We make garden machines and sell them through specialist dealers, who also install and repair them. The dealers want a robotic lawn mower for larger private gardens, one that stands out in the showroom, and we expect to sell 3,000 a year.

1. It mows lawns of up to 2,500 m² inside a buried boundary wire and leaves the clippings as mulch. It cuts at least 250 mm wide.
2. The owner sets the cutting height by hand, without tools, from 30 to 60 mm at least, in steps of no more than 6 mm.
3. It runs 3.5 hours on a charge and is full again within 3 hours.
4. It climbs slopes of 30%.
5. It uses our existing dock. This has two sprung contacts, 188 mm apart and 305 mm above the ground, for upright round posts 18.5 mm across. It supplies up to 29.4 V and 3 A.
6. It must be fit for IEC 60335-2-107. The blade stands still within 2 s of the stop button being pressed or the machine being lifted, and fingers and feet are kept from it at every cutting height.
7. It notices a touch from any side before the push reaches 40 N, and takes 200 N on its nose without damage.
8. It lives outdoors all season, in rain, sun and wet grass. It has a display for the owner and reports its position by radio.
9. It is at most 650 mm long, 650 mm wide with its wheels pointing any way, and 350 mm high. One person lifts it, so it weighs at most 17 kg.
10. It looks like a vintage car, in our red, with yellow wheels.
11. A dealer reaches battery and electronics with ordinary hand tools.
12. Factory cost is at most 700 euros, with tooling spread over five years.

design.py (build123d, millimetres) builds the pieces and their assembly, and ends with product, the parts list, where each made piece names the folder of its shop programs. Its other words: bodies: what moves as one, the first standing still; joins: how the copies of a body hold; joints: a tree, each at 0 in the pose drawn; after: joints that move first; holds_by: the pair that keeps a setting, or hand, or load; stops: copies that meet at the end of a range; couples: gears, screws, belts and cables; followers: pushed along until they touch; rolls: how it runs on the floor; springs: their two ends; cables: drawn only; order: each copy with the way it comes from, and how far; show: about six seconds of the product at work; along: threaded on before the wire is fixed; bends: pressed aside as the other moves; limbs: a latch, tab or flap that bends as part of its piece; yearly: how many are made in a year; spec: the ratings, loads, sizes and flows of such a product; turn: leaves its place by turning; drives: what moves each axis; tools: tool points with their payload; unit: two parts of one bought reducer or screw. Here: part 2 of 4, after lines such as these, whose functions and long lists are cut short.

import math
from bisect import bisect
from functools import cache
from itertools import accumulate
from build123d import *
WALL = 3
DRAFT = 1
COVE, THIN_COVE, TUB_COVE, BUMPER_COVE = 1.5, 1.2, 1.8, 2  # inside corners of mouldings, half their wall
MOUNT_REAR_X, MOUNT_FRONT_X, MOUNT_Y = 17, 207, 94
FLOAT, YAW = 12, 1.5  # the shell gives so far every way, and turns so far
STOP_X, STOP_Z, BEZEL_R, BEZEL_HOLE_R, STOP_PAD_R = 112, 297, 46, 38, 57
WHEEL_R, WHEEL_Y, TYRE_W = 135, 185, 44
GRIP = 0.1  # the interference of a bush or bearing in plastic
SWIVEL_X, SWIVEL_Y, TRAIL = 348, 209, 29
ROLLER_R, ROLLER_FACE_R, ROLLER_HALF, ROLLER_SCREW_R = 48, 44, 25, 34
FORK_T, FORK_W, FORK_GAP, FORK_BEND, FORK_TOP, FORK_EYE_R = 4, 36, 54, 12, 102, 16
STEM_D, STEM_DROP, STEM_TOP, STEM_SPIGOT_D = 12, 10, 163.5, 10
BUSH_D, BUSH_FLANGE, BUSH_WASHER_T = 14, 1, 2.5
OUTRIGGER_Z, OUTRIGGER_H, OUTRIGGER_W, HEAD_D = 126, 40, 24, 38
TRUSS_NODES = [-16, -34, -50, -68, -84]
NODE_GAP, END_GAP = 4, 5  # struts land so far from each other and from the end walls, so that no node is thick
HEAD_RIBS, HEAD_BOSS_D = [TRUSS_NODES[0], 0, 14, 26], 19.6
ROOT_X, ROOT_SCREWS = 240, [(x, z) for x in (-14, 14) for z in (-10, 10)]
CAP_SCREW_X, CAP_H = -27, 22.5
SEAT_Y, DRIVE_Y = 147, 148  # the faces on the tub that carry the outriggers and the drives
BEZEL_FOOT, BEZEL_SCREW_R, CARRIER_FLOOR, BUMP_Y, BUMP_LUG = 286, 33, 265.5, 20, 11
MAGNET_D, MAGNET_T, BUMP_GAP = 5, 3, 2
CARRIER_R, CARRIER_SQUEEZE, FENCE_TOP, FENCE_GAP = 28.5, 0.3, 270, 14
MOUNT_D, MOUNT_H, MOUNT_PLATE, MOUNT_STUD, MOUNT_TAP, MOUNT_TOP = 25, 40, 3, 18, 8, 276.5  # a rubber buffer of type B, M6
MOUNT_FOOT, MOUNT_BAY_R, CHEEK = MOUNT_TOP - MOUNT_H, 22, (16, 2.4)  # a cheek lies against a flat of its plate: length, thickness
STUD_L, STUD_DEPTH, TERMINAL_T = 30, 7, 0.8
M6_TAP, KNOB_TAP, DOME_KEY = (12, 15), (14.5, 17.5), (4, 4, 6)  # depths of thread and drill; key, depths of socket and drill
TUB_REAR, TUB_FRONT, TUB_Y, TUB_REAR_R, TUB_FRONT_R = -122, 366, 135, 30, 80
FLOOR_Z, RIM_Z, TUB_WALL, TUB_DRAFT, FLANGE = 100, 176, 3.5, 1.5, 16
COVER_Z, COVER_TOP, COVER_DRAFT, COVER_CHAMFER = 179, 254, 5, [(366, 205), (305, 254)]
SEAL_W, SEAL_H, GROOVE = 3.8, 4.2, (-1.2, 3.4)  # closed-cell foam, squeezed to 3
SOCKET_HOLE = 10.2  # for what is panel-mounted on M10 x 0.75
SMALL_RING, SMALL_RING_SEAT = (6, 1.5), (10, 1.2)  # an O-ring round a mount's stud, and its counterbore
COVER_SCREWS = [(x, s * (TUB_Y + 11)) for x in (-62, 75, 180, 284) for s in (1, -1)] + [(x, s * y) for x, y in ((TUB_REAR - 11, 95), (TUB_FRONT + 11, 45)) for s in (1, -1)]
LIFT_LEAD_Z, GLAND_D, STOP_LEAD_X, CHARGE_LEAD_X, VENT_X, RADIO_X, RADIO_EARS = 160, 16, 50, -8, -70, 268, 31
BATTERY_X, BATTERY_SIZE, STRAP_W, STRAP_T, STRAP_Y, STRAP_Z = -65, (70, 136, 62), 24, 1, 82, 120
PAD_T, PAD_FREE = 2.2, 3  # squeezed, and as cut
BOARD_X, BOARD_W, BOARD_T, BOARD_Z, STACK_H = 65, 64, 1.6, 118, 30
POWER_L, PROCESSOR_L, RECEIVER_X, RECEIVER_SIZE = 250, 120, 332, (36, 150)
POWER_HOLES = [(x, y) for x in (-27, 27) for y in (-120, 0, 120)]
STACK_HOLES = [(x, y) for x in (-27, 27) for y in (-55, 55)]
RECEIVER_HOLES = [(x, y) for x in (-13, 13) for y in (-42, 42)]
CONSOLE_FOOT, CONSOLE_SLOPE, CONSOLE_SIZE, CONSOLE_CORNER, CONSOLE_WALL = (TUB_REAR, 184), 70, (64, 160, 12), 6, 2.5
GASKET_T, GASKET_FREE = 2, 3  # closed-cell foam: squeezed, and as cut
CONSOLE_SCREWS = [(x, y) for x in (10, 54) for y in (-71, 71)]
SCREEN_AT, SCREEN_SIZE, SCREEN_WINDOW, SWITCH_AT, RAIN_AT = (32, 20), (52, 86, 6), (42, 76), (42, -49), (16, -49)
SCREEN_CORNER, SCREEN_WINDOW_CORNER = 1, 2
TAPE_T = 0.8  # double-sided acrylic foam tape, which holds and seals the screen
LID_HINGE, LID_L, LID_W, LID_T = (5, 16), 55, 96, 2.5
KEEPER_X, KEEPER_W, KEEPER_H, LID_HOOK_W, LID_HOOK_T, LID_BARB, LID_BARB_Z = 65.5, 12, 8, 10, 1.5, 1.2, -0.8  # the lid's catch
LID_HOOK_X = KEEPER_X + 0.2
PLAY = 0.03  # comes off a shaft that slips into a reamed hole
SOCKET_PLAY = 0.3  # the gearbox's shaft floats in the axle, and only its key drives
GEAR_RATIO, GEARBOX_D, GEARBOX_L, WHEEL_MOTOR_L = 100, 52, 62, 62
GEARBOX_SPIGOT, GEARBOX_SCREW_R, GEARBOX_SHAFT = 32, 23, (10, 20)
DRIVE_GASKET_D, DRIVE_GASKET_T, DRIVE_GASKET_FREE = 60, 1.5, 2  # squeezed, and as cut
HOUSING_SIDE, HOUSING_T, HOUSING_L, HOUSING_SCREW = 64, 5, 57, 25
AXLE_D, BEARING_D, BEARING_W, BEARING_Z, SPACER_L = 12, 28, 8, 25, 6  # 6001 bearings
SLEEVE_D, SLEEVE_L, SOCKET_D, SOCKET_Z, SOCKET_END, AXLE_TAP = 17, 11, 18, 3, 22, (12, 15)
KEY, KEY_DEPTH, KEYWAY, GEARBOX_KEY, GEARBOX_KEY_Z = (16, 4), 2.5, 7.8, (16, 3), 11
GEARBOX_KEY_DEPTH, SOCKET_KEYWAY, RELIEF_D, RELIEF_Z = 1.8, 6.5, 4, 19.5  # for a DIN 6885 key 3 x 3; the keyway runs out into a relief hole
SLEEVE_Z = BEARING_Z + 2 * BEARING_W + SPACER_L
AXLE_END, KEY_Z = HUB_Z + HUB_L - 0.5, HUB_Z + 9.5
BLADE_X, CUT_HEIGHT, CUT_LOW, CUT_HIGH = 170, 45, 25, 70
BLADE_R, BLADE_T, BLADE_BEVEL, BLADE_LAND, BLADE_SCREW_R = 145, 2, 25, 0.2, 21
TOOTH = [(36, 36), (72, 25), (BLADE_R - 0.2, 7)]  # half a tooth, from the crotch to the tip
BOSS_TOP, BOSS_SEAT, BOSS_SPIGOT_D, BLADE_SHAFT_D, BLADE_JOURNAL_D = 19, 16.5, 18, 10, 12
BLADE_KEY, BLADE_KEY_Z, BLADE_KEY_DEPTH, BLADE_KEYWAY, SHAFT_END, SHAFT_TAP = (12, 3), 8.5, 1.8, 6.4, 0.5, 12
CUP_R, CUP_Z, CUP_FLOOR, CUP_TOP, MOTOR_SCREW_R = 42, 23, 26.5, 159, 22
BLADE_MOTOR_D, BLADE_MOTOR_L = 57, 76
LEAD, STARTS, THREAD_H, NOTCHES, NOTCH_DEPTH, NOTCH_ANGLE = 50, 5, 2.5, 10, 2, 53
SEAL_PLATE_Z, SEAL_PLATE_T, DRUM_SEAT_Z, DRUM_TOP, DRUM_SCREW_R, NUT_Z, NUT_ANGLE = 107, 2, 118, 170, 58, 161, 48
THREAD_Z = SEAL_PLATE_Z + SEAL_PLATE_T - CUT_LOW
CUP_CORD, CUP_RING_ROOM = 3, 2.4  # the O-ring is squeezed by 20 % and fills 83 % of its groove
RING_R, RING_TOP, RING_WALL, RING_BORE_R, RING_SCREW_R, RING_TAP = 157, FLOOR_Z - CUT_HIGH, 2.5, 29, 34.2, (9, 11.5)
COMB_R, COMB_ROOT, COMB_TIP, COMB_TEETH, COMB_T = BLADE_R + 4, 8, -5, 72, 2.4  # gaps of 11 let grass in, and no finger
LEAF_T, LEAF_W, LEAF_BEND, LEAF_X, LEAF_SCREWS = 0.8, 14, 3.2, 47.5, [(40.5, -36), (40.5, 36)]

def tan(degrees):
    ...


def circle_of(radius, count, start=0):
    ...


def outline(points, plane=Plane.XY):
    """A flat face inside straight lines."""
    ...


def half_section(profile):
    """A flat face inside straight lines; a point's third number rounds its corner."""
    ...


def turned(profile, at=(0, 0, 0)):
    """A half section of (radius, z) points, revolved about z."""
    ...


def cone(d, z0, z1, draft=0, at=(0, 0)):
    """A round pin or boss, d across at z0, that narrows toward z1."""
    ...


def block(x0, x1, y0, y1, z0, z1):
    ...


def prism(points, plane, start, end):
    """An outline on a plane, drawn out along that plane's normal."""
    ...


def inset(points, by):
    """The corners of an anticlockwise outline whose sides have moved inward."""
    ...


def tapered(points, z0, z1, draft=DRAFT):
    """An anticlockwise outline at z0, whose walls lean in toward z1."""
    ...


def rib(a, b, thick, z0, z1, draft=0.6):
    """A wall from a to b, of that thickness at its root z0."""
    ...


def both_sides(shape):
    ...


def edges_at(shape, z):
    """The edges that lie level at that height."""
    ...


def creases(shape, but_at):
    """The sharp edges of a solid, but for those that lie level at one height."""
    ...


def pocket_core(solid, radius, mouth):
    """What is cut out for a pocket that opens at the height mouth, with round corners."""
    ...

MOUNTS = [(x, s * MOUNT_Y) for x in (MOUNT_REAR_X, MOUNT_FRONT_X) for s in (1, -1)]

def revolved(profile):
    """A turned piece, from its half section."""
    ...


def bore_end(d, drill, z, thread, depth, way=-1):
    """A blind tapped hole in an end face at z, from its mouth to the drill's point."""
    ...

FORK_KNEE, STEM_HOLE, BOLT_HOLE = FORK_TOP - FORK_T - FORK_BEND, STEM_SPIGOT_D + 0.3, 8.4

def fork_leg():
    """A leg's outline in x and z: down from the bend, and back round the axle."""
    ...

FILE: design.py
def make_fork():
    with BuildPart() as fork:
        with BuildSketch(Plane.YZ):
            for grow, mode in ((FORK_T, Mode.ADD), (0, Mode.SUBTRACT)):
                RectangleRounded(FORK_GAP + 2 * grow, 2 * (FORK_TOP - FORK_T + grow), FORK_BEND + grow, mode=mode)
        extrude(amount=60, both=True)
        extrude(Plane.XZ * fork_leg(), amount=60, both=True, mode=Mode.INTERSECT)
        add(cone(STEM_HOLE, FORK_TOP - 10, FORK_TOP), mode=Mode.SUBTRACT)
        with Locations(Location((-TRAIL, 0, ROLLER_R), (90, 0, 0))):
            Cylinder(BOLT_HOLE / 2, 100, mode=Mode.SUBTRACT)
    return fork.part


SIDEWAYS = Rot(-90, 0, 0)  # turns z to the left


def root_pocket():
    x, half = ROOT_X - SWIVEL_X, OUTRIGGER_H / 2 - 3.6
    return SIDEWAYS * pocket_core(tapered([(x - 21, -half), (x + 21, -half), (x + 21, half), (x - 21, half)], SEAT_Y - SWIVEL_Y + 3.5, 30, -0.6), COVE, 30)


def outrigger_blank():
    """As it is moulded: alike above and below its middle, so that it serves both sides."""
    half, side, foot, x = OUTRIGGER_H / 2, OUTRIGGER_W / 2, SEAT_Y - SWIVEL_Y, ROOT_X - SWIVEL_X
    edge = half - 1.7
    first, last = TRUSS_NODES[0], TRUSS_NODES[-1]
    landing = lambda at, s: at + s * (END_GAP if at in (first, last) else NODE_GAP / 2)
    struts = [(landing(x0, -1), landing(x1, 1))[::(-1) ** k] for k, (x0, x1) in enumerate(zip(TRUSS_NODES, TRUSS_NODES[1:]))]  # where each meets the two chords
    bars = [(first, first), *struts, (last, last)]
    cells = [[(rear[1], -edge), (front[1], -edge), (front[0], edge), (rear[0], edge)] for front, rear in zip(bars, bars[1:])]
    cells += [[(x0, z0), (x1, z0), (x1, z0 + edge), (x0, z0 + edge)] for x0, x1 in zip(HEAD_RIBS, HEAD_RIBS[1:]) for z0 in (-edge, 0)]
    boss = SIDEWAYS.inverse() * cone(HEAD_BOSS_D, -half, half)
    cell_core = lambda cell, s: SIDEWAYS * pocket_core((tapered(inset(cell, 1.3), s * 1.4, s * 30, -0.6) - boss).solid(), THIN_COVE, s * 30)
    gusset_bay = [(last, -edge), (TRUSS_NODES[-3], -edge), (TRUSS_NODES[-3], edge), (last, edge)]
    with BuildPart() as arm:
        with BuildSketch(Plane.XY.offset(-half)):
            Polygon((0, side), (x - 24.5, side), (x - 25, 0), (x - 24.3, foot), (x + 24.3, foot), (x + 24.7, -28), (x + 38, -side), (0, -side), align=None)
            Circle(HEAD_D / 2)
        extrude(amount=OUTRIGGER_H)
        add([cell_core(cell, s) for cell in cells for s in (1, -1)] + [root_pocket()], mode=Mode.SUBTRACT)
        add(cell_core(gusset_bay, -1) & block(x, 0, -side, foot, -half, half), mode=Mode.SUBTRACT)  # the last strut ends square, and only the chords carry the gusset
        add(cone(7, -half, half, 0, (CAP_SCREW_X, 0)))
        bore = [(0, 0), (6.5, 0), (6.7, half - 0.8), (7.5, half), (0, half)]
        add([turned([(r, s * z) for r, z in bore]) for s in (1, -1)] + [cone(2.95, s * half, 0, 0.5, (CAP_SCREW_X, 0)) for s in (1, -1)], mode=Mode.SUBTRACT)
        add([SIDEWAYS * cone(4.5, foot - 1, foot + 5, 0, (x + u, v)) for u, v in ROOT_SCREWS] + [SIDEWAYS * cone(10.2, foot - 1, foot + 5, 0, (x, 0))], mode=Mode.SUBTRACT)
    return arm.part


def make_outrigger():
    with BuildPart() as arm:
        add(outrigger_blank())
        Hole(BUSH_D / 2)  # reamed H7 in one pass, for both bushes
    return arm.part


def make_sensor_cap():
    """Its three ribs keep the washer on the upper bush."""
    r = HEAD_D / 2
    with BuildPart() as cap:
        add(turned([(r + 0.1, -2.5), (r + 2.4, -2.5), (r + 1.8, CAP_H - 3), (r - 1, CAP_H), (6.3, CAP_H), (6.1, CAP_H + 5), (4.05, CAP_H + 5), (4.05, CAP_H + 2), (4.2, CAP_H - 2.4), (r - 2.5, CAP_H - 2.4),
                    (r - 1.2, CAP_H - 4), (r - 0.9, 0), (r + 0.1, 0)]))
        add(block(-40, -r / 2, -20, 20, -3, 0), mode=Mode.SUBTRACT)
        with PolarLocations(0, 3):
            add(rib((10, 0), (r, 0), 1.6, CAP_H - 2, BUSH_FLANGE + BUSH_WASHER_T, 0.5) & cone(HEAD_D - 1, 0, CAP_H))
        add(tapered([(CAP_SCREW_X - 6, -5), (-r, -7), (-r, 7), (CAP_SCREW_X - 6, 5)], 0, 3))
        with Locations((CAP_SCREW_X, 0, 0)):
            Cylinder(3.8 / 2, 8, mode=Mode.SUBTRACT)
    return cap.part


# ---------------------------------------------------------------- Chassis

CONSOLE_SEAT = Pos(CONSOLE_FOOT[0], 0, CONSOLE_FOOT[1]) * Rot(0, -CONSOLE_SLOPE, 0) * Pos(3, 0, 0)
CONSOLE_PLACE = CONSOLE_SEAT * Pos(0, 0, GASKET_T)
HOUSING_SCREWS = [(u * HOUSING_SCREW, v * HOUSING_SCREW) for u in (1, -1) for v in (1, -1)]
DRUM_SCREWS = circle_of(DRUM_SCREW_R, 4)
RADIO_SCREWS, SENSOR_SCREWS = ([(x, s * y) for s in (1, -1)] for x, y in ((RADIO_X, RADIO_EARS), (STOP_X + BUMP_LUG, BUMP_Y)))
BOARD_SCREWS = [(BOARD_X + x, y) for x, y in POWER_HOLES] + [(RECEIVER_X + x, y) for x, y in RECEIVER_HOLES]


def tub_slab(grow, z0, z1, draft=0):
    """The tub's outline, grown all round at z0, and drawn to z1."""
    with BuildPart() as slab:
        with BuildSketch(Plane.XY.offset(z0)) as plan:
            with Locations(((TUB_FRONT + TUB_REAR) / 2, 0)):
                Rectangle(TUB_FRONT - TUB_REAR + 2 * grow, 2 * (TUB_Y + grow))
            fillet(plan.vertices().group_by(Axis.X)[0], TUB_REAR_R + grow)
            fillet(plan.vertices().group_by(Axis.X)[-1], TUB_FRONT_R + grow)
        extrude(amount=z1 - z0, taper=draft)
    return slab.part


def tub_band(inner, outer, z0, z1, draft=0):
    return tub_slab(outer, z0, z1, draft) - tub_slab(inner, z0, z1, -draft)


def flange_root(shape, z):
    """The edges in which a flange's face at z meets its wall."""
    return shape.faces().filter_by(Plane.XY).filter_by(lambda face: abs(face.center().Z - z) < 0.01)[0].inner_wires()[0].edges()


@cache
def tub_form(depth):
    """The bowl, with the raised well of the cutting unit: its outside at depth 0, its room at TUB_WALL."""
    top = COVER_Z if depth else RIM_Z
    with BuildPart() as form:
        add(tub_slab((top - RIM_Z) * tan(TUB_DRAFT) - depth, top, FLOOR_Z + depth, TUB_DRAFT))
        fillet(form.edges().group_by(Axis.Z)[0], 5 - depth)
        low, step, seat = FLOOR_Z + depth, SEAL_PLATE_Z - TUB_WALL + depth, DRUM_SEAT_Z - TUB_WALL + depth
        groove, spigot, foot = CUP_R + CUP_RING_ROOM + TUB_WALL - depth, CUP_R + 6.7 + TUB_WALL - depth, 64 + depth
        hollow, crest = TUB_COVE + depth, TUB_COVE + TUB_WALL - depth
        add(turned([(groove, low), (groove + 0.05, step), (spigot, step), (spigot + 0.15, seat, TUB_COVE), (foot - 0.4, seat, hollow), (foot, low)], (BLADE_X, 0, 0)), mode=Mode.SUBTRACT)
        fillet([edge for edge in edges_at(form.part, low) if edge.is_closed and abs(edge.radius - foot) < 0.1], crest)
    return form.part


def wall_seats():
    """On the left wall: the gasket's ring and the bosses for a wheel drive, the bosses and pilot for an outrigger, and a gland's hole."""
    root, ring = TUB_Y - 2.6, DRIVE_Y - DRIVE_GASKET_T
    drive, arm = Pos(0, 0, WHEEL_R) * SIDEWAYS, Pos(ROOT_X, 0, OUTRIGGER_Z) * SIDEWAYS
    seats = [drive * cone(DRIVE_GASKET_D, root, ring, DRAFT), arm * cone(10.3, root, SEAT_Y + 3, 0.5)]
    holes = [drive * cone(GEARBOX_D + 0.6, root - 6, DRIVE_Y, -0.6), arm * cone(6, SEAT_Y + 3, root + 2, DRAFT), Pos(ROOT_X, 0, LIFT_LEAD_Z) * SIDEWAYS * cone(GLAND_D + 0.3, root - 6, SEAT_Y)]
    for place, screws, face, web in ((drive, HOUSING_SCREWS, DRIVE_Y, ring), (arm, ROOT_SCREWS, SEAT_Y, SEAT_Y)):
        seats += [place * shape for at in screws for shape in (cone(8.6, root, face, DRAFT, at), rib((at[0] / 6, at[1] / 6), at, 2.2, root, web))]
        holes += [place * cone(3.4, face, root + 1.2, 0.5, at) for at in screws]
    return seats, holes


def make_tub():
    floor, (long, wide, _) = FLOOR_Z + TUB_WALL, BATTERY_SIZE
    seats, seat_holes = wall_seats()
    with BuildPart() as tub:
        add(tub_form(0))
        add(tub_slab(FLANGE, RIM_Z, RIM_Z - TUB_WALL))
        fillet(flange_root(tub.part, RIM_Z - TUB_WALL), TUB_COVE)
        add([tub_slab(GROOVE[0], RIM_Z, COVER_Z), tub_band(GROOVE[1], GROOVE[1] + 1.8, RIM_Z, COVER_Z)])  # the seal's groove
        add(tub_form(TUB_WALL), mode=Mode.SUBTRACT)
        add([cone(8.4, RIM_Z - 1, z, DRAFT, at) for at in COVER_SCREWS for z in (COVER_Z, 161)])
        add([cone(3.4, COVER_Z, 163.5, 0.5, at) for at in COVER_SCREWS], mode=Mode.SUBTRACT)
        add([side for seat in seats for side in both_sides(seat)])
        add(rib((BLADE_X, TUB_Y - 2), (BLADE_X, TUB_Y + 3), 3, RIM_Z - 1, FLOOR_Z + 6, 0.5))  # points at the height ring's ticks
        add([side for hole in seat_holes for side in both_sides(hole)], mode=Mode.SUBTRACT)
        add(cone(2 * CUP_R + 0.6, FLOOR_Z - 1, floor + 1, 0, (BLADE_X, 0)), mode=Mode.SUBTRACT)
        add([cone(8.4, DRUM_SEAT_Z - 1, floor + 1, DRAFT, (BLADE_X + x, y)) for x, y in DRUM_SCREWS])
        add([cone(3.4, DRUM_SEAT_Z, floor + 3.5, 0.5, (BLADE_X + x, y)) for x, y in DRUM_SCREWS], mode=Mode.SUBTRACT)
        add([cone(6.8, floor, BOARD_Z, DRAFT, at) for at in BOARD_SCREWS] + [cone(8.6, floor, STRAP_Z, DRAFT, (BATTERY_X, s * STRAP_Y)) for s in (1, -1)])
        add([cone(2.4, BOARD_Z, floor, 0.5, at) for at in BOARD_SCREWS] + [cone(3.4, STRAP_Z, floor, 0.5, (BATTERY_X, s * STRAP_Y)) for s in (1, -1)], mode=Mode.SUBTRACT)
        fence = BATTERY_X + long / 2 + 1.4
        add([rib((TUB_REAR + 3.5, s * (wide / 2 + 1.4)), (fence + 1, s * (wide / 2 + 1.4)), 2, floor, floor + 11) for s in (1, -1)])  # the battery's well
        add(rib((fence, -wide / 2 - 1), (fence, wide / 2 + 1), 2, floor, floor + 11))
        add([rib((TUB_REAR + 3.5, y), (BATTERY_X - long / 2 - 0.2, y), 2, floor, floor + 11) for y in (-45, 0, 45)])
        add([rib((x, -TUB_Y + 3.5), (x, TUB_Y - 3.5), 2, floor, floor + 8) for x in (250, 280)] + [rib((250, y), (TUB_FRONT - 3.5, y), 2, floor, floor + 8) for y in (-22, 22)])
    return tub.part


def make_cover_seal():
    with BuildPart() as seal:
        add(tub_band(GROOVE[0], GROOVE[0] + SEAL_W, RIM_Z, RIM_Z + SEAL_H))
        fillet(seal.edges().group_by(Axis.Z)[-1], 1)
    return seal.part


def mount_bay(x, depth):
    """The step in the cover's left shoulder that a shell mount stands on; it drains outward."""
    with BuildPart() as bay:
        with BuildSketch(Plane.XY.offset(MOUNT_FOOT - depth)):
            SlotCenterPoint((x, TUB_Y), (x, MOUNT_Y), 2 * (MOUNT_BAY_R + depth))
        extrude(amount=30, taper=-COVER_DRAFT)
        fillet(bay.edges().group_by(Axis.Z)[0], COVE + depth)
    return bay.part


def float_fence():
    """Four bows round the switch carrier, which end the shell's float; the stop lead and rain pass between them."""
    inner = CARRIER_R + FLOAT - 0.1
    with BuildPart() as fence:
        add(turned([(inner - 2, COVER_TOP), (inner - 2, COVER_TOP - 1), (inner + WALL + 2, COVER_TOP - 1), (inner + WALL + 2, COVER_TOP), (inner + WALL, COVER_TOP, COVE), (inner + WALL - 0.3, FENCE_TOP),
                    (inner + 0.28, FENCE_TOP), (inner, COVER_TOP, COVE)]))
        with PolarLocations(0, 4, 45):
            add(rib((inner - 5, 0), (inner + 8, 0), FENCE_GAP, COVER_TOP, FENCE_TOP + 1, -3), mode=Mode.SUBTRACT)
    return Pos(STOP_X, 0, 0) * fence.part


@cache
def cover_form(depth):
    """The inner cover's dome: its outside at depth 0, its room at WALL."""
    (nose_x, nose_z), (brow_x, _) = COVER_CHAMFER
    slope = lambda z: (CONSOLE_FOOT[0] + (z - CONSOLE_FOOT[1]) / tan(CONSOLE_SLOPE), z)
    chin = (2 * nose_x - brow_x, 2 * nose_z - COVER_TOP)
    side = inset([slope(150), (chin[0], 150), chin, (brow_x, COVER_TOP), slope(COVER_TOP)], depth)
    with BuildPart() as form:
        add(prism(side, Plane.XZ, -200, 200))
        fillet(form.edges().filter_by(Axis.Y).group_by(Axis.Z)[-1], 8 - depth)
        add(tub_slab(-depth, COVER_Z, COVER_TOP + 5, COVER_DRAFT), mode=Mode.INTERSECT)
        add([bay for x in (MOUNT_REAR_X, MOUNT_FRONT_X) for bay in both_sides(mount_bay(x, depth))], mode=Mode.SUBTRACT)
        fillet(creases(form.part, COVER_Z), COVE + WALL - depth)
    return form.part


def console_holes():
    """Drilled square to the slope: four screws, the screen's cable, the main switch and the rain sensor."""
    return [(at, 3.8) for at in CONSOLE_SCREWS] + [(SCREEN_AT, 16), (SWITCH_AT, 24), (RAIN_AT, 12)]


def ring_seat(z, at):
    return cone(SMALL_RING_SEAT[0], z, z - SMALL_RING_SEAT[1], 0, at)


@cache
def cover_blank():
    """The inner cover as it is moulded."""
    roof = COVER_TOP - WALL
    ribs = [rib((TUB_REAR, y), (330, y), 2, roof + 1, roof - 10) for y in (-MOUNT_Y, MOUNT_Y)] + [rib((x, -TUB_Y), (x, TUB_Y), 2, roof + 1, roof - 10) for x in (-45, MOUNT_REAR_X, 98, MOUNT_FRONT_X)]
    long, thick = CHEEK
    cheeks = [rib((x - long / 2, y + s * (MOUNT_D + thick + 0.4) / 2), (x + long / 2, y + s * (MOUNT_D + thick + 0.4) / 2), thick, MOUNT_FOOT, MOUNT_FOOT + MOUNT_PLATE, DRAFT) for x, y in MOUNTS for s in (1, -1)]
    with BuildPart() as cover:
        add(cover_form(0))
        add(tub_slab(FLANGE + 2.4, COVER_Z - 5, COVER_Z + WALL, DRAFT))
        fillet(flange_root(cover.part, COVER_Z + WALL), COVE)
        add([pocket_core(tub_slab(FLANGE + 0.4, COVER_Z - 5, COVER_Z, DRAFT), 1, COVER_Z - 5), cover_form(WALL)], mode=Mode.SUBTRACT)
        add([solid for web in ribs for solid in web.intersect(cover_form(WALL / 2)).solids()])
        add([float_fence(), *cheeks])
        add([turned([(4.15, roof), (6.2, roof), (6.1, roof - 8), (4.25, roof - 8)], (STOP_X, s * BUMP_Y, 0)) for s in (1, -1)])  # sockets of the bump sensors
        add([cone(6.6, roof, roof - 10, DRAFT, at) for at in RADIO_SCREWS + SENSOR_SCREWS])
        add([cone(2.4, roof - 10, roof, 0.5, at) for at in RADIO_SCREWS + SENSOR_SCREWS], mode=Mode.SUBTRACT)
        add([cone(d, roof, COVER_TOP, 0, (x, 0)) for x, d in ((CHARGE_LEAD_X, SOCKET_HOLE), (VENT_X, 12))], mode=Mode.SUBTRACT)
        add([hole for at in MOUNTS for hole in (cone(6.4, MOUNT_FOOT - WALL, MOUNT_FOOT, 0, at), ring_seat(MOUNT_FOOT, at))], mode=Mode.SUBTRACT)
        add([cone(4.5, COVER_Z, COVER_Z + WALL, 0, at) for at in COVER_SCREWS], mode=Mode.SUBTRACT)
    return cover.part


def make_inner_cover():
    with BuildPart() as cover:
        add(cover_blank())
        add([CONSOLE_SEAT * cone(d, -WALL - 0.5, 1, 0, at) for at, d in console_holes()], mode=Mode.SUBTRACT)
        add(cone(SOCKET_HOLE, COVER_TOP - WALL, COVER_TOP, 0, (STOP_LEAD_X, 0)), mode=Mode.SUBTRACT)
    return cover.part


def console_form(depth=0):
    long, wide, high = CONSOLE_SIZE
    with BuildPart() as form:
        with BuildSketch():
            with Locations((long / 2, 0)):
                RectangleRounded(long - 2 * depth, wide - 2 * depth, CONSOLE_CORNER - depth)
        extrude(amount=high - depth, taper=DRAFT)
    return form.part


def knuckle(y0, y1, foot):
    """A round-topped lug about the lid's hinge."""
    x, z = LID_HINGE
    with BuildPart() as lug:
        with BuildSketch(Plane.XZ.offset(-y1)):
            with Locations((x, z)):
                Circle(3.5)
            Polygon(*[(x + u, v) for u, v in foot], (x + 3.5, z), (x - 3.5 * (foot[0][0] < 0), z), align=None)
        extrude(amount=y1 - y0)
    return lug.part


def lid_keeper():
    """A nose with a lead-in on the console's upper wall, for the lid's hook."""
    root, middle = CONSOLE_SIZE[0] - 1, SCREEN_AT[1]
    with BuildPart() as keeper:
        with BuildSketch(Plane.XZ.offset(-middle)):
            Polygon((root, 0), (KEEPER_X, 0), (KEEPER_X - 0.1, 0.6), (root, KEEPER_H), align=None)
        extrude(amount=KEEPER_W / 2, both=True)
        add(rib((root - 1, middle), (KEEPER_X + 1, middle), KEEPER_W, 0, KEEPER_H, DRAFT), mode=Mode.INTERSECT)
    return keeper.part


def lid_hook():
    """Springs over the keeper. Both flanks of its barb slope, so that a finger shuts the lid and pulls it open."""
    face, middle, back, tip, end = CONSOLE_SIZE[2], SCREEN_AT[1], LID_HOOK_X + LID_HOOK_T, LID_HOOK_X - LID_BARB, 2 * LID_BARB_Z
    with BuildPart() as hook:
        with BuildSketch(Plane.XZ.offset(-middle)):
            add(half_section([(tip, face + 1), (tip, face), (LID_HOOK_X, face, 0.8), (LID_HOOK_X, 0.1), (tip, LID_BARB_Z), (tip + 0.1, end + 0.4), (tip + 0.7, end), (back - 0.3, end), (back, face)]))
        extrude(amount=LID_HOOK_W / 2, both=True)
        add(rib((tip - 1, middle), (back + 1, middle), LID_HOOK_W, face, -GASKET_T, DRAFT), mode=Mode.INTERSECT)
        add(rib((LID_HINGE[0] + LID_L - 1, middle), (back, middle), LID_HOOK_W, face, face + LID_T, DRAFT))
    return hook.part


def make_console():
    high = CONSOLE_SIZE[2]
    with BuildPart() as console:
        add(console_form())
        add(pocket_core(console_form(CONSOLE_WALL), THIN_COVE, 0), mode=Mode.SUBTRACT)
        add([cone(7.3, high - 1, -GASKET_T, DRAFT, at) for at in CONSOLE_SCREWS])  # they reach through the gasket, and stand on the cover
        add([cone(2.85, -GASKET_T, high - 2.5, 0.5, at) for at in CONSOLE_SCREWS] + [cone(20, 0, high + 1, 0, SWITCH_AT), cone(SOCKET_HOLE, 0, high + 1, 0, RAIN_AT)], mode=Mode.SUBTRACT)
        with BuildSketch(Plane.XY.offset(high)):
            with Locations(SCREEN_AT):
                RectangleRounded(*SCREEN_WINDOW, SCREEN_WINDOW_CORNER)
        extrude(amount=-CONSOLE_WALL, mode=Mode.SUBTRACT)
        for edge in (SCREEN_AT[1] - LID_W / 2 - 4.3, SCREEN_AT[1] + LID_W / 2 + 0.3):
            add(knuckle(edge, edge + 4, [(-3.6, high), (3.6, high)]))
        add(Pos(LID_HINGE[0], 0, LID_HINGE[1]) * SIDEWAYS * cone(3.35, -80, 80), mode=Mode.SUBTRACT)
        add(lid_keeper())
    return console.part


def make_console_lid():
    face, (x, z), middle = CONSOLE_SIZE[2], LID_HINGE, SCREEN_AT[1]
    with BuildPart() as lid:
        with BuildSketch(Plane.XY.offset(face)) as plate:
            with Locations((x + LID_L / 2, middle)):
                Rectangle(LID_L, LID_W)
            fillet(plate.vertices().group_by(Axis.X)[-1], 6)
        extrude(amount=LID_T, taper=DRAFT)
        add(rib((x + LID_L - 3, middle - 15), (x + LID_L - 3, middle + 15), 2, face + 1, face + 6.5, DRAFT))  # finger grip
        add(lid_hook())
        for edge in (middle - LID_W / 2 + 0.1, middle + LID_W / 2 - 4.1):
            add(knuckle(edge, edge + 4, [(0, face + 1), (3.6, face + 1)]))
        add(Pos(x, 0, z) * SIDEWAYS * cone(2.95, -80, 80), mode=Mode.SUBTRACT)  # for ISO 8746 grooved pins, 3.2 over their ridges
    return lid.part


def make_screen_tape():
    with BuildPart() as tape:
        with BuildSketch():
            RectangleRounded(*SCREEN_SIZE[:2], SCREEN_CORNER)
            RectangleRounded(*SCREEN_WINDOW, SCREEN_WINDOW_CORNER, mode=Mode.SUBTRACT)
        extrude(amount=TAPE_T)
    return tape.part


GASKET_WINDOW, GASKET_HOLE = (CONSOLE_SIZE[0] - 14, CONSOLE_SIZE[1] - 32, 3), 7.2


def make_console_gasket():
    long, wide, _ = CONSOLE_SIZE
    with BuildPart() as gasket:
        with BuildSketch():
            with Locations((long / 2, 0)):
                RectangleRounded(long, wide, CONSOLE_CORNER)
                RectangleRounded(*GASKET_WINDOW, mode=Mode.SUBTRACT)
            with Locations(*CONSOLE_SCREWS):
                Circle(GASKET_HOLE / 2, mode=Mode.SUBTRACT)
        extrude(amount=GASKET_FREE)
    return gasket.part


def make_battery_pad():
    with BuildPart() as pad:
        with BuildSketch():
            RectangleRounded(*BATTERY_SIZE[:2], 5)
        extrude(amount=PAD_FREE)
    return pad.part


STRAP_TOP = FLOOR_Z + TUB_WALL + 2 * PAD_T + BATTERY_SIZE[2]
STRAP_LEG, STRAP_END, STRAP_BEND = BATTERY_SIZE[1] / 2 + 3, STRAP_Y + 8, 1.5


def folded(path, thick, radius):
    """The section of a strip, bent along its middle line."""
    with BuildSketch() as section:
        with BuildLine():
            FilletPolyline(*path, radius=radius + thick / 2)
        trace(line_width=thick)
    return section.sketch


def make_battery_strap():
    foot, top, leg = STRAP_Z + STRAP_T / 2, STRAP_TOP + STRAP_T / 2, STRAP_LEG + STRAP_T / 2
    with BuildPart() as strap:
        with BuildSketch(Plane.YZ):
            add(folded([(-STRAP_END, foot), (-leg, foot), (-leg, top), (leg, top), (leg, foot), (STRAP_END, foot)], STRAP_T, STRAP_BEND))
        extrude(amount=STRAP_W / 2, both=True)
        add([cone(4.6, STRAP_Z - 1, STRAP_Z + 2, 0, (0, s * STRAP_Y)) for s in (1, -1)], mode=Mode.SUBTRACT)
    return strap.part


def bare_board(size, holes):
    with BuildPart() as board:
        with BuildSketch():
            RectangleRounded(*size, 2)
            with Locations(*holes):
                Circle(3.2 / 2, mode=Mode.SUBTRACT)
        extrude(amount=BOARD_T)
    return board.part


def make_power_board():
    return bare_board((BOARD_W, POWER_L), POWER_HOLES + STACK_HOLES)


def make_processor_board():
    return bare_board((BOARD_W, PROCESSOR_L), STACK_HOLES)


def make_receiver_board():
    return bare_board(RECEIVER_SIZE, RECEIVER_HOLES)


# ---------------------------------------------------------------- Wheel drives

GEARBOX_SCREWS, HOUSING_FLANGE, PILOT_DEPTH = circle_of(GEARBOX_SCREW_R, 4), (HOUSING_SIDE, HOUSING_SIDE, 7), 2.5
BEARING_SEAT = [(BEARING_D / 2 + 0.4, HOUSING_L), (BEARING_D / 2, HOUSING_L - 0.4), (BEARING_D / 2, BEARING_Z)]
BORE_GROOVE = (29.4, 1.3)  # for a DIN 472 circlip


def housing_blank(stock=0):
    """Flange and nose, cored; with stock, as it leaves the die."""
    with BuildPart() as blank:
        with BuildSketch(Plane.XY.offset(-stock)):
            RectangleRounded(*HOUSING_FLANGE)
        extrude(amount=HOUSING_T + stock, taper=1.5)
        add(turned([(0, 1), (19.4, 1), (19.4, HOUSING_T), (18.6, HOUSING_T + 0.8), (17.4, HOUSING_L), (0, HOUSING_L)]))
        add(turned([(0, -1), (15, -1), (13.6, 21.5), (12.3, 21.5), (12.1, BEARING_Z + 0.5), (12.7, BEARING_Z + 0.5), (13.7, HOUSING_L), (0, HOUSING_L)]), mode=Mode.SUBTRACT)
    return blank.part


def make_bearing_housing():
    with BuildPart() as housing:
        add(housing_blank())
        add(cone(GEARBOX_SPIGOT, 0, PILOT_DEPTH), mode=Mode.SUBTRACT)
        add(turned([(0, HOUSING_L), *BEARING_SEAT, (0, BEARING_Z)]), mode=Mode.SUBTRACT)
        add(cone(BORE_GROOVE[0], SLEEVE_Z, SLEEVE_Z + BORE_GROOVE[1]), mode=Mode.SUBTRACT)
        add([cone(4.5, 0, HOUSING_T + 0.1, 0, at) for at in HOUSING_SCREWS + GEARBOX_SCREWS], mode=Mode.SUBTRACT)
    return housing.part


DRIVE_GASKET_BORE = GEARBOX_D + 0.6


def make_drive_gasket():
    with BuildPart() as gasket:
        with BuildSketch():
            Circle(DRIVE_GASKET_D / 2)
            Circle(DRIVE_GASKET_BORE / 2, mode=Mode.SUBTRACT)
        extrude(amount=DRIVE_GASKET_FREE)
    return gasket.part


AXLE_OUTSIDE = [(SOCKET_D / 2 - 0.5, SOCKET_Z), (SOCKET_D / 2, SOCKET_Z + 0.5), (SOCKET_D / 2, BEARING_Z - 1), (SOCKET_D / 2 - 1, BEARING_Z), (AXLE_D / 2, BEARING_Z), (AXLE_D / 2, SLEEVE_Z),
                ((AXLE_D - PLAY) / 2, SLEEVE_Z + 1), ((AXLE_D - PLAY) / 2, AXLE_END - 0.5), (AXLE_D / 2 - 0.5, AXLE_END)]


def make_axle():
    r, bore = AXLE_D / 2, (GEARBOX_SHAFT[0] + SOCKET_PLAY) / 2
    with BuildPart() as axle:
        add(revolved([(bore + 0.4, SOCKET_Z), *AXLE_OUTSIDE, *bore_end(5, 4.2, AXLE_END, *AXLE_TAP), (0, SOCKET_END + bore * tan(31)), (bore, SOCKET_END), (bore, SOCKET_Z + 0.4)]))
        with BuildSketch(Plane.YZ.offset(r - KEY_DEPTH)):
            with Locations((0, KEY_Z)):
                SlotOverall(*KEY, rotation=90)  # seat of a DIN 6885 key 4 x 4
        extrude(amount=4, mode=Mode.SUBTRACT)
        with BuildSketch(Plane.YZ):
            with Locations((0, RELIEF_Z)):
                Circle(RELIEF_D / 2)  # lets the broach's chips go
        extrude(amount=SOCKET_D / 2, mode=Mode.SUBTRACT)
        with BuildSketch():
            Rectangle(SOCKET_KEYWAY, GEARBOX_KEY[1], align=(Align.MIN, Align.CENTER))  # takes the gearbox's key, DIN 6885 3 x 3
        extrude(amount=RELIEF_Z, mode=Mode.SUBTRACT)
    return axle.part


# Bushes: bore, outside, length, chamfer
INNER_SPACER, OUTER_SPACER, SEAL_SLEEVE = (AXLE_D + 0.2, 16, SPACER_L, 0.3), (24, BEARING_D - 0.2, SPACER_L, 0.3), (AXLE_D, SLEEVE_D, SLEEVE_L, 0.5)
ROLLER_SPACER, ROLLER_COLLAR = (8.2, 12, 2 * ROLLER_HALF - 14, 0.3), (8.2, 12, FORK_GAP / 2 - ROLLER_HALF, 0.3)


def bush(inside, outside, length, edge):
    r, R = inside / 2, outside / 2
    return revolved([(r, 0), (R - edge, 0), (R, edge), (R, length - edge), (R - edge, length), (r, length)])


def make_inner_spacer():
    return bush(*INNER_SPACER)


def make_outer_spacer():
    return bush(*OUTER_SPACER)


def make_seal_sleeve():
    return bush(*SEAL_SLEEVE)


STEM_FOOT = FORK_TOP - FORK_T + 0.5
CLIP_Z = OUTRIGGER_Z + OUTRIGGER_H / 2 + BUSH_FLANGE + BUSH_WASHER_T + STEM_DROP
STEM_GROOVE, MAGNET_POCKET = (11.5, 1.1), (MAGNET_D + 0.1, MAGNET_T)  # for a DIN 471 circlip and the lift magnet
STEM_LOWER = [(STEM_SPIGOT_D / 2 - 0.4, STEM_FOOT), (STEM_SPIGOT_D / 2, STEM_FOOT + 0.4), (STEM_SPIGOT_D / 2, FORK_TOP), (10, FORK_TOP)]
STEM_UPPER = [(10, FORK_TOP + 3), (STEM_D / 2 - PLAY, FORK_TOP + 3), (STEM_D / 2 - PLAY, STEM_TOP - 0.5), (STEM_D / 2 - 0.5, STEM_TOP)]


def make_caster_stem():
    (groove, wide), (pocket, deep) = STEM_GROOVE, MAGNET_POCKET
    with BuildPart() as stem:
        add(revolved([*STEM_LOWER, *STEM_UPPER, (0, STEM_TOP), *bore_end(6, 5, STEM_FOOT, *M6_TAP, 1)[::-1]]))
        add(turned([(groove / 2, CLIP_Z), (STEM_D, CLIP_Z), (STEM_D, CLIP_Z + wide), (groove / 2, CLIP_Z + wide)]), mode=Mode.SUBTRACT)
        add(cone(pocket, STEM_TOP, STEM_TOP - deep), mode=Mode.SUBTRACT)
    return stem.part


def make_roller_spacer():
    return bush(*ROLLER_SPACER)


def make_roller_collar():
    return bush(*ROLLER_COLLAR)


# ---------------------------------------------------------------- Cutting unit

PITCH = LEAD / STARTS

TURN_LOW, TURN_HIGH = ((cut - CUT_HEIGHT) * 360 / LEAD for cut in (CUT_LOW, CUT_HIGH))
CREST_R = CUP_R + THREAD_H
MOTOR_SCREWS = circle_of(MOTOR_SCREW_R, 4, 45)
BLADE_SCREWS = circle_of(BLADE_SCREW_R, 4, 45)
RING_SCREWS = circle_of(RING_SCREW_R, STARTS)
LEAF_TURNS = (0, 180)  # two detents face each other, and leave the cup centred in its O-ring
CUP_NOSE = CUP_FLOOR - 9
CUP_BARREL = [(CUP_R - 1, CUP_Z), (CUP_R, CUP_Z + 3), (CUP_R, THREAD_Z - 1)]  # turned, for the O-ring
CUP_SEAL_SEAT = [(11.4, CUP_NOSE), (11, CUP_NOSE + 0.4), (11, CUP_FLOOR - 2)]  # for a shaft seal 12 x 22 x 7


def helical(section, z, start, angle):
    """A (radius, height) section, swept up the height thread; z is its level at the angle 0."""
    path = Edge.make_helix(LEAD, LEAD * angle / 360, CUP_R)
    return Pos(0, 0, z + LEAD * start / 360) * Rot(0, 0, start) * Solid.sweep(outline(section, Plane.XZ), path, is_frenet=True)


def ridge(root, tip, width):
    """The section of a ridge with flanks of 30 degrees, of that width at its tip."""
    spread = abs(tip - root) * tan(30)
    return [(root, -width / 2 - spread), (tip, -width / 2), (tip, width / 2), (root, width / 2 + spread)]


def cup_blank(stock=0):
    """With stock, as it leaves the die."""
    notch = [(CREST_R - NOTCH_DEPTH, 0), (CREST_R + 1, -(NOTCH_DEPTH + 1) * tan(NOTCH_ANGLE)), (CREST_R + 1, (NOTCH_DEPTH + 1) * tan(NOTCH_ANGLE))]
    first = NUT_Z - CUT_HEIGHT + PITCH / 2 - LEAD
    start, run = (THREAD_Z - first) * 360 / LEAD, (CUP_TOP - THREAD_Z) * 360 / LEAD  # the ridge ends blunt, at half its section
    with BuildPart() as thread:
        add(helical(ridge(CUP_R - 0.5, CREST_R, 2.4), first, start, run))
        add(block(-60, 60, -60, 60, THREAD_Z, CUP_TOP), mode=Mode.INTERSECT)
        with PolarLocations(0, NOTCHES):
            add(prism(notch, Plane.XY, THREAD_Z - 1, CUP_TOP + 1), mode=Mode.SUBTRACT)
    with BuildPart() as cup:
        with BuildSketch(Plane.XZ):
            Polygon((8, CUP_FLOOR), (8, CUP_FLOOR - 2), (10.2, CUP_FLOOR - 2), (10.7, CUP_NOSE), (13.7, CUP_NOSE), (14, CUP_Z), *[(r + stock, z) for r, z in CUP_BARREL],
                    (CUP_R - 0.1, THREAD_Z - 0.5), (CUP_R - 0.1, CUP_TOP), (CUP_R - 2, CUP_TOP), (CUP_R - 4, CUP_FLOOR), (BLADE_MOTOR_D / 2 + 2.3, CUP_FLOOR),
                    (BLADE_MOTOR_D / 2 + 2, CUP_FLOOR + 4), (BLADE_MOTOR_D / 2 + 0.4, CUP_FLOOR + 4), (BLADE_MOTOR_D / 2 + 0.1, CUP_FLOOR), align=None)
        revolve(axis=Axis.Z)
        with PolarLocations(0, STARTS):
            add(thread.part)
        with PolarLocations(0, STARTS):
            add(rib((BLADE_MOTOR_D / 2 + 1.2, 0), (CUP_R - 1.5, 0), 9, CUP_FLOOR - 1, CUP_Z + RING_TAP[1] + 3, 2))  # for the ring's screws
        add([cone(3.2, CUP_Z, CUP_Z + RING_TAP[0], 3.5, at) for at in RING_SCREWS], mode=Mode.SUBTRACT)
    return cup.part


def make_motor_cup():
    """Aluminium: it leads the motor's heat, 25 W at its rating, out into the blade's draught."""
    with BuildPart() as cup:
        add(cup_blank())
        add(turned([(0, CUP_NOSE), *CUP_SEAL_SEAT, (0, CUP_FLOOR - 2)]), mode=Mode.SUBTRACT)
        add([cone(4.5, CUP_Z, CUP_FLOOR, 0, at) for at in MOTOR_SCREWS], mode=Mode.SUBTRACT)
        add([turned([(0, CUP_Z), *bore_end(4, 3.3, CUP_Z, *RING_TAP, 1)], (*at, 0)) for at in RING_SCREWS], mode=Mode.SUBTRACT)
    return cup.part


def nut_segments(section):
    one = helical(section, NUT_Z, -NUT_ANGLE / 2, NUT_ANGLE)
    return [Rot(0, 0, k * 360 / STARTS) * one for k in range(STARTS)]


DRUM_FOOT = SEAL_PLATE_Z + SEAL_PLATE_T
LEAF_POSTS = [(s * x, s * y) for s in (1, -1) for x, y in LEAF_SCREWS]
DRUM_BORE = [(CREST_R + 0.95, DRUM_FOOT), (CREST_R + 0.35, DRUM_TOP)]


def make_height_drum():
    flange = DRUM_SEAT_Z + WALL
    with BuildPart() as drum:
        with BuildSketch(Plane.XZ):
            add(half_section([DRUM_BORE[0], (CUP_R + 6.4, DRUM_FOOT), (CUP_R + 6.6, DRUM_SEAT_Z, THIN_COVE), (66, DRUM_SEAT_Z), (66, flange), (CUP_R + 5.9, flange, THIN_COVE), (CUP_R + 5.2, DRUM_TOP), DRUM_BORE[1]]))
        revolve(axis=Axis.Z)
        add(nut_segments(ridge(CREST_R + 0.8, CUP_R + 0.4, 4.5)))
        add([shape for x, y in LEAF_POSTS for shape in (cone(9, DRUM_SEAT_Z, DRUM_TOP, 1.5, (x, y)), rib((0.86 * x, 0.86 * y), (x, y), 2.8, flange, DRUM_TOP, 0.5))])
        add([hole for at in LEAF_POSTS for hole in (cone(2.35, DRUM_TOP, DRUM_TOP - 11, 0.5, at), cone(5, DRUM_SEAT_Z, DRUM_TOP - 13, 1.2, at))], mode=Mode.SUBTRACT)
        add([cone(4.5, DRUM_SEAT_Z, flange, 0, at) for at in DRUM_SCREWS], mode=Mode.SUBTRACT)
    return drum.part


def make_seal_plate():
    with BuildPart() as plate:
        with BuildSketch():
            Circle(CUP_R + 6.4)
            Circle(CUP_R + 0.4, mode=Mode.SUBTRACT)
        extrude(amount=SEAL_PLATE_T)
    return plate.part


LEAF_NOSE = CREST_R - NOTCH_DEPTH + (LEAF_BEND + LEAF_T) / math.sin(math.radians(NOTCH_ANGLE)) - (LEAF_BEND + LEAF_T / 2) * math.sqrt(2)  # its round lies on both flanks of a notch
LEAF_RUN = LEAF_X - LEAF_NOSE
LEAF_FOOT, LEAF_LOW = (36.5, 30, 42), DRUM_TOP + LEAF_T + LEAF_BEND + 1  # a foot's toe in x, and its sides in y
LEAF_PATH = [(LEAF_X, -LEAF_FOOT[2]), (LEAF_X, -LEAF_RUN), (LEAF_NOSE, 0), (LEAF_X, LEAF_RUN), (LEAF_X, LEAF_FOOT[2])]


def make_detent_leaf():
    """A bridge on two feet. Its nose is set 1.1 into the notches across the cup's thread, and presses with 50 to 70 N on a crest."""
    toe, inner, outer = LEAF_FOOT
    with BuildPart() as leaf:
        with BuildSketch(Plane.XY.offset(LEAF_LOW)):
            add(folded(LEAF_PATH, LEAF_T, LEAF_BEND))
        extrude(amount=LEAF_W)
        with BuildSketch(Plane.XZ.offset(inner), Plane.XZ.offset(-outer)):
            add(folded([(toe, DRUM_TOP + LEAF_T / 2), (LEAF_X, DRUM_TOP + LEAF_T / 2), (LEAF_X, LEAF_LOW + 1)], LEAF_T, LEAF_BEND))
        extrude(amount=outer - inner)
        add([cone(3.2, DRUM_TOP - 1, DRUM_TOP + 1, 0, at) for at in LEAF_SCREWS], mode=Mode.SUBTRACT)
    return leaf.part


RING_CROWN = [(RING_BORE_R, CUP_Z), (68, CUP_Z), (COMB_R - 4, CUP_Z - 3), (COMB_R + 1.6, CUP_Z - 7), (COMB_R + RING_WALL, COMB_ROOT + RING_WALL), (RING_R - 0.3, COMB_ROOT + RING_WALL), (RING_R, COMB_ROOT)]
RING_UNDERSIDE = [(COMB_R, COMB_ROOT), (COMB_R - 0.7, CUP_Z - 8.5), (COMB_R - 5, CUP_Z - 3 - RING_WALL), (68, CUP_Z - WALL), (RING_BORE_R, CUP_Z - WALL)]


def make_height_ring():
    """The blade's guard, and the grip that sets the cutting height: a dish over the blade, whose comb hangs round it and 5 under it at every height.
    Its slots let the blade's draught past the cup; its ribs meet the tub at the highest cut; its ticks grow with the cut."""
    under = CUP_Z - WALL
    upper = rib((CUP_R + 0.3, 0), (COMB_R - 5, 0), 2, under, RING_TOP + 1) & turned([(40, CUP_Z - 1), (68, CUP_Z - 1), (COMB_R - 4, CUP_Z - 4), (COMB_R - 4, CUP_Z - 1), (110, RING_TOP), (40, RING_TOP)])
    lower = rib((RING_BORE_R + 0.5, 0), (100, 0), 2, under + 1, under - 9) & turned([(RING_BORE_R, under + 1), (101, under + 1), (101, under - 0.5), (56, under - 8), (RING_BORE_R, under - 8)])
    with BuildPart() as ring:
        with BuildSketch(Plane.XZ):
            Polygon(*RING_CROWN, *RING_UNDERSIDE, align=None)
        revolve(axis=Axis.Z)
        with PolarLocations(0, NOTCHES, 18):
            add([upper, lower])
        with PolarLocations(0, COMB_TEETH, 2.5):
            add(rib((COMB_R + 0.1, 0), (RING_R - 0.3, 0), COMB_T, COMB_ROOT, COMB_TIP, 1.5))
        for step in range(NOTCHES):
            add(Rot(0, 0, 90 - TURN_LOW - step * 360 / NOTCHES) * rib((COMB_R, 0), (RING_R - 1, 0), 2, COMB_ROOT + RING_WALL - 1, COMB_ROOT + RING_WALL + 2 + step))
        with BuildSketch(Plane.XY.offset(under)):
            with PolarLocations(56, NOTCHES):
                SlotOverall(20, 10)
            with Locations(*RING_SCREWS):
                Circle(4.5 / 2)
        extrude(amount=WALL, mode=Mode.SUBTRACT)
    return ring.part


BOSS_R, BOSS_FLANGE = 16.5, BLADE_T + 6
BOSS_SPIGOT = [(BOSS_SPIGOT_D / 2 - 0.4, 0), (BOSS_SPIGOT_D / 2, 0.4), (BOSS_SPIGOT_D / 2, BLADE_T), (27, BLADE_T)]
BOSS_OUTSIDE = [(27, BOSS_FLANGE - 0.5), (26.5, BOSS_FLANGE), (BOSS_R, BOSS_FLANGE), (BOSS_R, BOSS_TOP - 0.5), (BOSS_R - 0.5, BOSS_TOP)]
BOSS_RECESS = [(14.5, BOSS_TOP), (14.5, BOSS_SEAT), (BLADE_SHAFT_D / 2 + 0.3, BOSS_SEAT), (BLADE_SHAFT_D / 2, BOSS_SEAT - 0.3)]  # keeps grass from the seal


def make_blade_boss():
    """Keyed to the motor's shaft, and drawn against its shoulder by an end screw."""
    with BuildPart() as boss:
        add(revolved([(BLADE_SHAFT_D / 2, 0), *BOSS_SPIGOT, *BOSS_OUTSIDE, *BOSS_RECESS]))
        add([cone(5, BLADE_T, BOSS_FLANGE, 0, at) for at in BLADE_SCREWS], mode=Mode.SUBTRACT)
        add(block(0, BLADE_KEYWAY, -BLADE_KEY[1] / 2, BLADE_KEY[1] / 2, 0, BOSS_SEAT), mode=Mode.SUBTRACT)  # keyway for a DIN 6885 key 3 x 3
    return boss.part


def blade_blank():
    star = [(x * c - y * s, x * s + y * c) for c, s in ((1, 0), (0, 1), (-1, 0), (0, -1)) for x, y in [(u, -v) for u, v in TOOTH] + TOOTH[:0:-1]]
    with BuildSketch() as blank:
        Polygon(*star, align=None)
        fillet([v for v in blank.vertices() if math.hypot(v.X, v.Y) < 60], 15)
        Circle((BOSS_SPIGOT_D + 0.2) / 2, mode=Mode.SUBTRACT)
        with Locations(*BLADE_SCREWS):
            Circle(5.5 / 2, mode=Mode.SUBTRACT)
    return blank.face()


def cutting_edges():
    """Both edges of each tooth, drawn on past its tip, with the metal on their left."""
    knee, tip = Vector(TOOTH[1]), Vector(TOOTH[2])
    way = (tip - knee).normalized()
    edge = [tip + way * 8, knee]
    return [[p.rotate(Axis.Z, 90 * k) for p in line] for k in range(4) for line in (edge, [Vector(p.X, -p.Y) for p in edge[::-1]])]


def make_blade():
    with BuildPart() as blade:
        extrude(blade_blank(), amount=BLADE_T)
        for a, b in cutting_edges():
            way = (b - a).normalized()
            wedge = [(-2, BLADE_LAND - 2 * tan(BLADE_BEVEL)), (6, BLADE_LAND + 6 * tan(BLADE_BEVEL)), (-2, 4)]
            add(prism(wedge, Plane(a, x_dir=way.rotate(Axis.Z, 90), z_dir=way), 0, (b - a).length), mode=Mode.SUBTRACT)
    return blade.part


# ---------------------------------------------------------------- Bought parts

BUTTON_HEADS = {4: (7.6, 2.2, 2.5), 5: (9.5, 2.75, 3), 6: (10.5, 3.3, 4), 8: (14, 4.4, 5)}  # ISO 7380: head, height, key
PAN_HEADS = {2.2: (4.2, 1.8), 2.9: (5.5, 2.4), 3: (5.6, 2.4), 3.5: (6.6, 2.9), 4.2: (8, 3.5)}


def hex_socket(key, top, depth):
    return prism(circle_of(key / math.sqrt(3), 6), Plane.XY, top - depth, top + 1)


def make_button_screw(d, length):
    head, high, key = BUTTON_HEADS[d]
    with BuildPart() as screw:
        with BuildSketch(Plane.XZ):
            with BuildLine():
                Polyline((0.2 * head + 0.3, high), (0, high), (0, -length), (d / 2 - 0.6, -length), (d / 2, 0.6 - length), (d / 2, 0), (head / 2, 0), (head / 2, 0.15 * high))
                RadiusArc((head / 2, 0.15 * high), (0.2 * head + 0.3, high), -0.6 * head)
            make_face()
        revolve(axis=Axis.Z)
        add(hex_socket(key, high, 0.6 * high), mode=Mode.SUBTRACT)
    return screw.part


def make_cap_screw(d, length):
    with BuildPart() as screw:
        add(turned([(0, -length), (d / 2 - 0.5, -length), (d / 2, 0.5 - length), (d / 2, 0), (0.875 * d, 0), (0.875 * d, d - 0.3), (0.875 * d - 0.3, d), (0, d)]))
        add(hex_socket(0.75 * d, d, d / 2), mode=Mode.SUBTRACT)
    return screw.part


def make_pan_screw(d, length, pointed=True):
    head, high = PAN_HEADS[d]
    tip = [(0.1 * d, -length), (d / 2, 0.8 * d - length)] if pointed else [(d / 2 - 0.35, -length), (d / 2, 0.35 - length)]
    with BuildPart() as screw:
        add(turned([(0, -length), *tip, (d / 2, 0), (head / 2, 0), (head / 2, 0.55 * high), (0.32 * head, high), (0, high)]))
        with Locations((0, 0, high)):
            for turn in (0, 90):
                Box(0.5 * head, 0.12 * head, high, rotation=(0, 0, turn), mode=Mode.SUBTRACT)
    return screw.part


def make_set_screw(d, length):
    with BuildPart() as screw:
        add(turned([(0, -length), (d / 2 - 0.6, -length), (d / 2, 0.6 - length), (d / 2, 0), (0, 0)]))
        add(hex_socket(d / 2, 0, 3), mode=Mode.SUBTRACT)
    return screw.part


def make_nut(d, flats, high, nylon=0):
    corner = flats / math.sqrt(3)
    with BuildPart() as nut:
        add(prism(circle_of(corner, 6), Plane.XY, 0, high))
        add(turned([(0, 0), (flats / 2 - 0.1, 0), (corner + 0.1, 0.14 * high), (corner + 0.1, 0.86 * high), (flats / 2 - 0.1, high), (0, high)]), mode=Mode.INTERSECT)
        if nylon:
            add(cone(0.94 * flats, high, high + nylon, 20))
        add(cone(d, -1, high + nylon + 1), mode=Mode.SUBTRACT)
    return nut.part


def make_ring(inside, outside, high):
    """Washers, magnets (inside 0) and the rings of ball bearings."""
    return revolved([(inside / 2, 0), (outside / 2, 0), (outside / 2, high), (inside / 2, high)])


def make_shaft_seal(shaft, outside, wide):
    r, R = shaft / 2, outside / 2
    return revolved([(r + 1, 0), (R, 0), (R, wide), (R - 1.4, wide), (R - 1.4, 1.5), (r + 2, 1.5), (r + 2.4, wide - 1), (r, wide - 1.5), (r, wide - 2.5)])


def make_o_ring(bore, cord):
    with BuildPart() as ring:
        Torus((bore + cord) / 2, cord / 2)
    return ring.part


def make_stem_bush():
    r = (BUSH_D + GRIP) / 2  # sold oversize for its H7 bore
    return revolved([(STEM_D / 2, -11), (r - 0.3, -11), (r, -10.2), (r, 0), (10, 0), (10, BUSH_FLANGE), (STEM_D / 2, BUSH_FLANGE)])


def make_circlip(groove, back, gap, thick):
    """Sprung into its groove; back is the other diameter."""
    with BuildPart() as ring:
        with BuildSketch():
            Circle(max(groove, back) / 2)
            Circle(min(groove, back) / 2, mode=Mode.SUBTRACT)
            lugs = [(s * (gap / 2 + 1.7), -(back + (groove - back) / 8) / 2 + 0.8) for s in (1, -1)]
            with Locations(*lugs):
                Circle(1.7)
                Circle(0.8, mode=Mode.SUBTRACT)
            Rectangle(gap - 0.2, 20, align=(Align.CENTER, Align.MAX), mode=Mode.SUBTRACT)
        extrude(amount=thick)
    return ring.part


def make_key(long, side):
    with BuildPart() as key:
        with BuildSketch():
            SlotOverall(long, side)
        extrude(amount=side)
    return key.part


def mount_plate(z):
    return prism(circle_of(MOUNT_D / math.sqrt(3), 6), Plane.XY, z, z + MOUNT_PLATE)


def make_mount_foot():
    with BuildPart() as foot:
        add(mount_plate(MOUNT_FOOT))
        add(turned([(0, MOUNT_FOOT), (3, MOUNT_FOOT), (3, MOUNT_FOOT - MOUNT_STUD + 0.6), (2.4, MOUNT_FOOT - MOUNT_STUD), (0, MOUNT_FOOT - MOUNT_STUD)]))
    return foot.part


def make_shell_mount():
    """The rubber between a buffer's two plates."""
    low, top = MOUNT_FOOT + MOUNT_PLATE, MOUNT_TOP - MOUNT_PLATE
    return revolved([(0, low), (MOUNT_D / 2, low), (MOUNT_D / 2, top), (5, top), (5, MOUNT_TOP - MOUNT_TAP - 1), (0, MOUNT_TOP - MOUNT_TAP - 1)])


def make_mount_head():
    with BuildPart() as head:
        add([mount_plate(MOUNT_TOP - MOUNT_PLATE), cone(10, MOUNT_TOP - MOUNT_TAP - 1, MOUNT_TOP)])
        add(cone(6, MOUNT_TOP - MOUNT_TAP, MOUNT_TOP), mode=Mode.SUBTRACT)
    return head.part


def make_standoff():
    with BuildPart() as standoff:
        with BuildSketch():
            RegularPolygon(5.5 / 2, 6, major_radius=False, rotation=30)
        extrude(amount=STACK_H)
        add([cone(3, 0, 8), cone(3, STACK_H, STACK_H - 8)], mode=Mode.SUBTRACT)
    return standoff.part


def make_ring_terminal():
    with BuildPart() as terminal:
        with BuildSketch():
            Circle(6)
            Rectangle(17, 3.4, align=(Align.MIN, Align.CENTER))
            Circle(3.2, mode=Mode.SUBTRACT)
        extrude(amount=TERMINAL_T)
        with BuildSketch(Plane.YZ.offset(15.5)):
            with Locations((0, 2)):
                Circle(2.2)
                Circle(1.2, mode=Mode.SUBTRACT)
        extrude(amount=8)
    return terminal.part


def make_gland():
    """With its sealing ring, and closed on its cable. With the slit insert taken out, its bore passes the lift sensor's plug, 9 across."""
    r = GLAND_D / 2
    with BuildPart() as gland:
        add(turned([(0, -11), (r - 0.7, -11), (r, -10.3), (r, 0), (9.5, 0), (9.5, 1), (8.1, 1), (8.1, 6.5), (9.2, 6.5), (9.2, 18), (6.5, 23), (0, 23)]))
        add([prism(circle_of(19 / math.sqrt(3), 6), Plane.XY, *span) for span in ((1, 5.5), (6.5, 15))])
        add(turned([(0, -11), (5.5, -11), (5.5, 8), (2.05, 8), (2.05, 23), (0, 23)]), mode=Mode.SUBTRACT)
    return gland.part


def make_rain_sensor():
    """Two pins that one drop bridges; they stand under the drip edge of the shell's tail."""
    with BuildPart() as sensor:
        add(turned([(0, -8), (5, -8), (5, 0), (7, 0), (7, 2.4), (6.4, 3), (0, 3)]))
        add([cone(2.5, 3, 11, 0, (0, y)) for y in (-2.5, 2.5)])
    return sensor.part


def make_panel_socket():
    return revolved([(0, -15), (2.4, -15), (2.4, -12), (5, -12), (5, 0), (6.5, 0), (6.5, 2.6), (6.1, 3), (4, 3), (4, -4), (0, -4)])


def make_cable_plug():
    with BuildPart() as plug:
        add(turned([(0, 0), (3.6, 0), (4, 0.4), (4, 6.5), (5, 6.5), (5, 11), (6.25, 11), (6.25, 23), (4, 25.25), (0, 25.25)]))
        with BuildSketch(Plane.YZ):
            with Locations((0, 19)):
                Circle(5.5)
        extrude(amount=24)
    return plug.part


def make_hinge_pin():
    return revolved([(0, -8), (1.15, -8), (1.5, -7.1), (1.5, 0), (2.6, 0), (2.1, 1), (1, 1.7), (0, 1.8)])


def make_vent():
    return revolved([(0, 5), (7, 5), (8.5, 3.5), (8.5, 0), (5.95, 0), (5.95, -WALL), (6.4, -WALL), (5.4, -WALL - 3), (3.5, -WALL - 3), (3.5, 2), (0, 2)])


def make_hall_switch():
    return revolved([(0, 0), (3.6, 0), (4, 0.4), (4, 10), (0, 10)])


def make_bump_sensor():
    with BuildPart() as sensor:
        add(make_hall_switch())
        with BuildSketch(Plane.XY.offset(10)):
            SlotCenterPoint((BUMP_LUG / 2, 0), (BUMP_LUG, 0), 9)
            with Locations((BUMP_LUG, 0)):
                Circle(3.2 / 2, mode=Mode.SUBTRACT)
        extrude(amount=1.5)
    return sensor.part


def make_gearbox_case():
    r = GEARBOX_D / 2
    with BuildPart() as case:
        add(turned([(5.05, 2), (GEARBOX_SPIGOT / 2 - 0.35, 2), (GEARBOX_SPIGOT / 2 - 0.02, 1.6), (GEARBOX_SPIGOT / 2 - 0.02, 0), (r, 0), (r, -GEARBOX_L), (3.05, -GEARBOX_L), (3.05, 4 - GEARBOX_L), (r - 4, 4 - GEARBOX_L),
                    (r - 4, -12), (5.05, -12)]))
        add([cone(4, 0, -10, 0, at) for at in GEARBOX_SCREWS], mode=Mode.SUBTRACT)
    return case.part
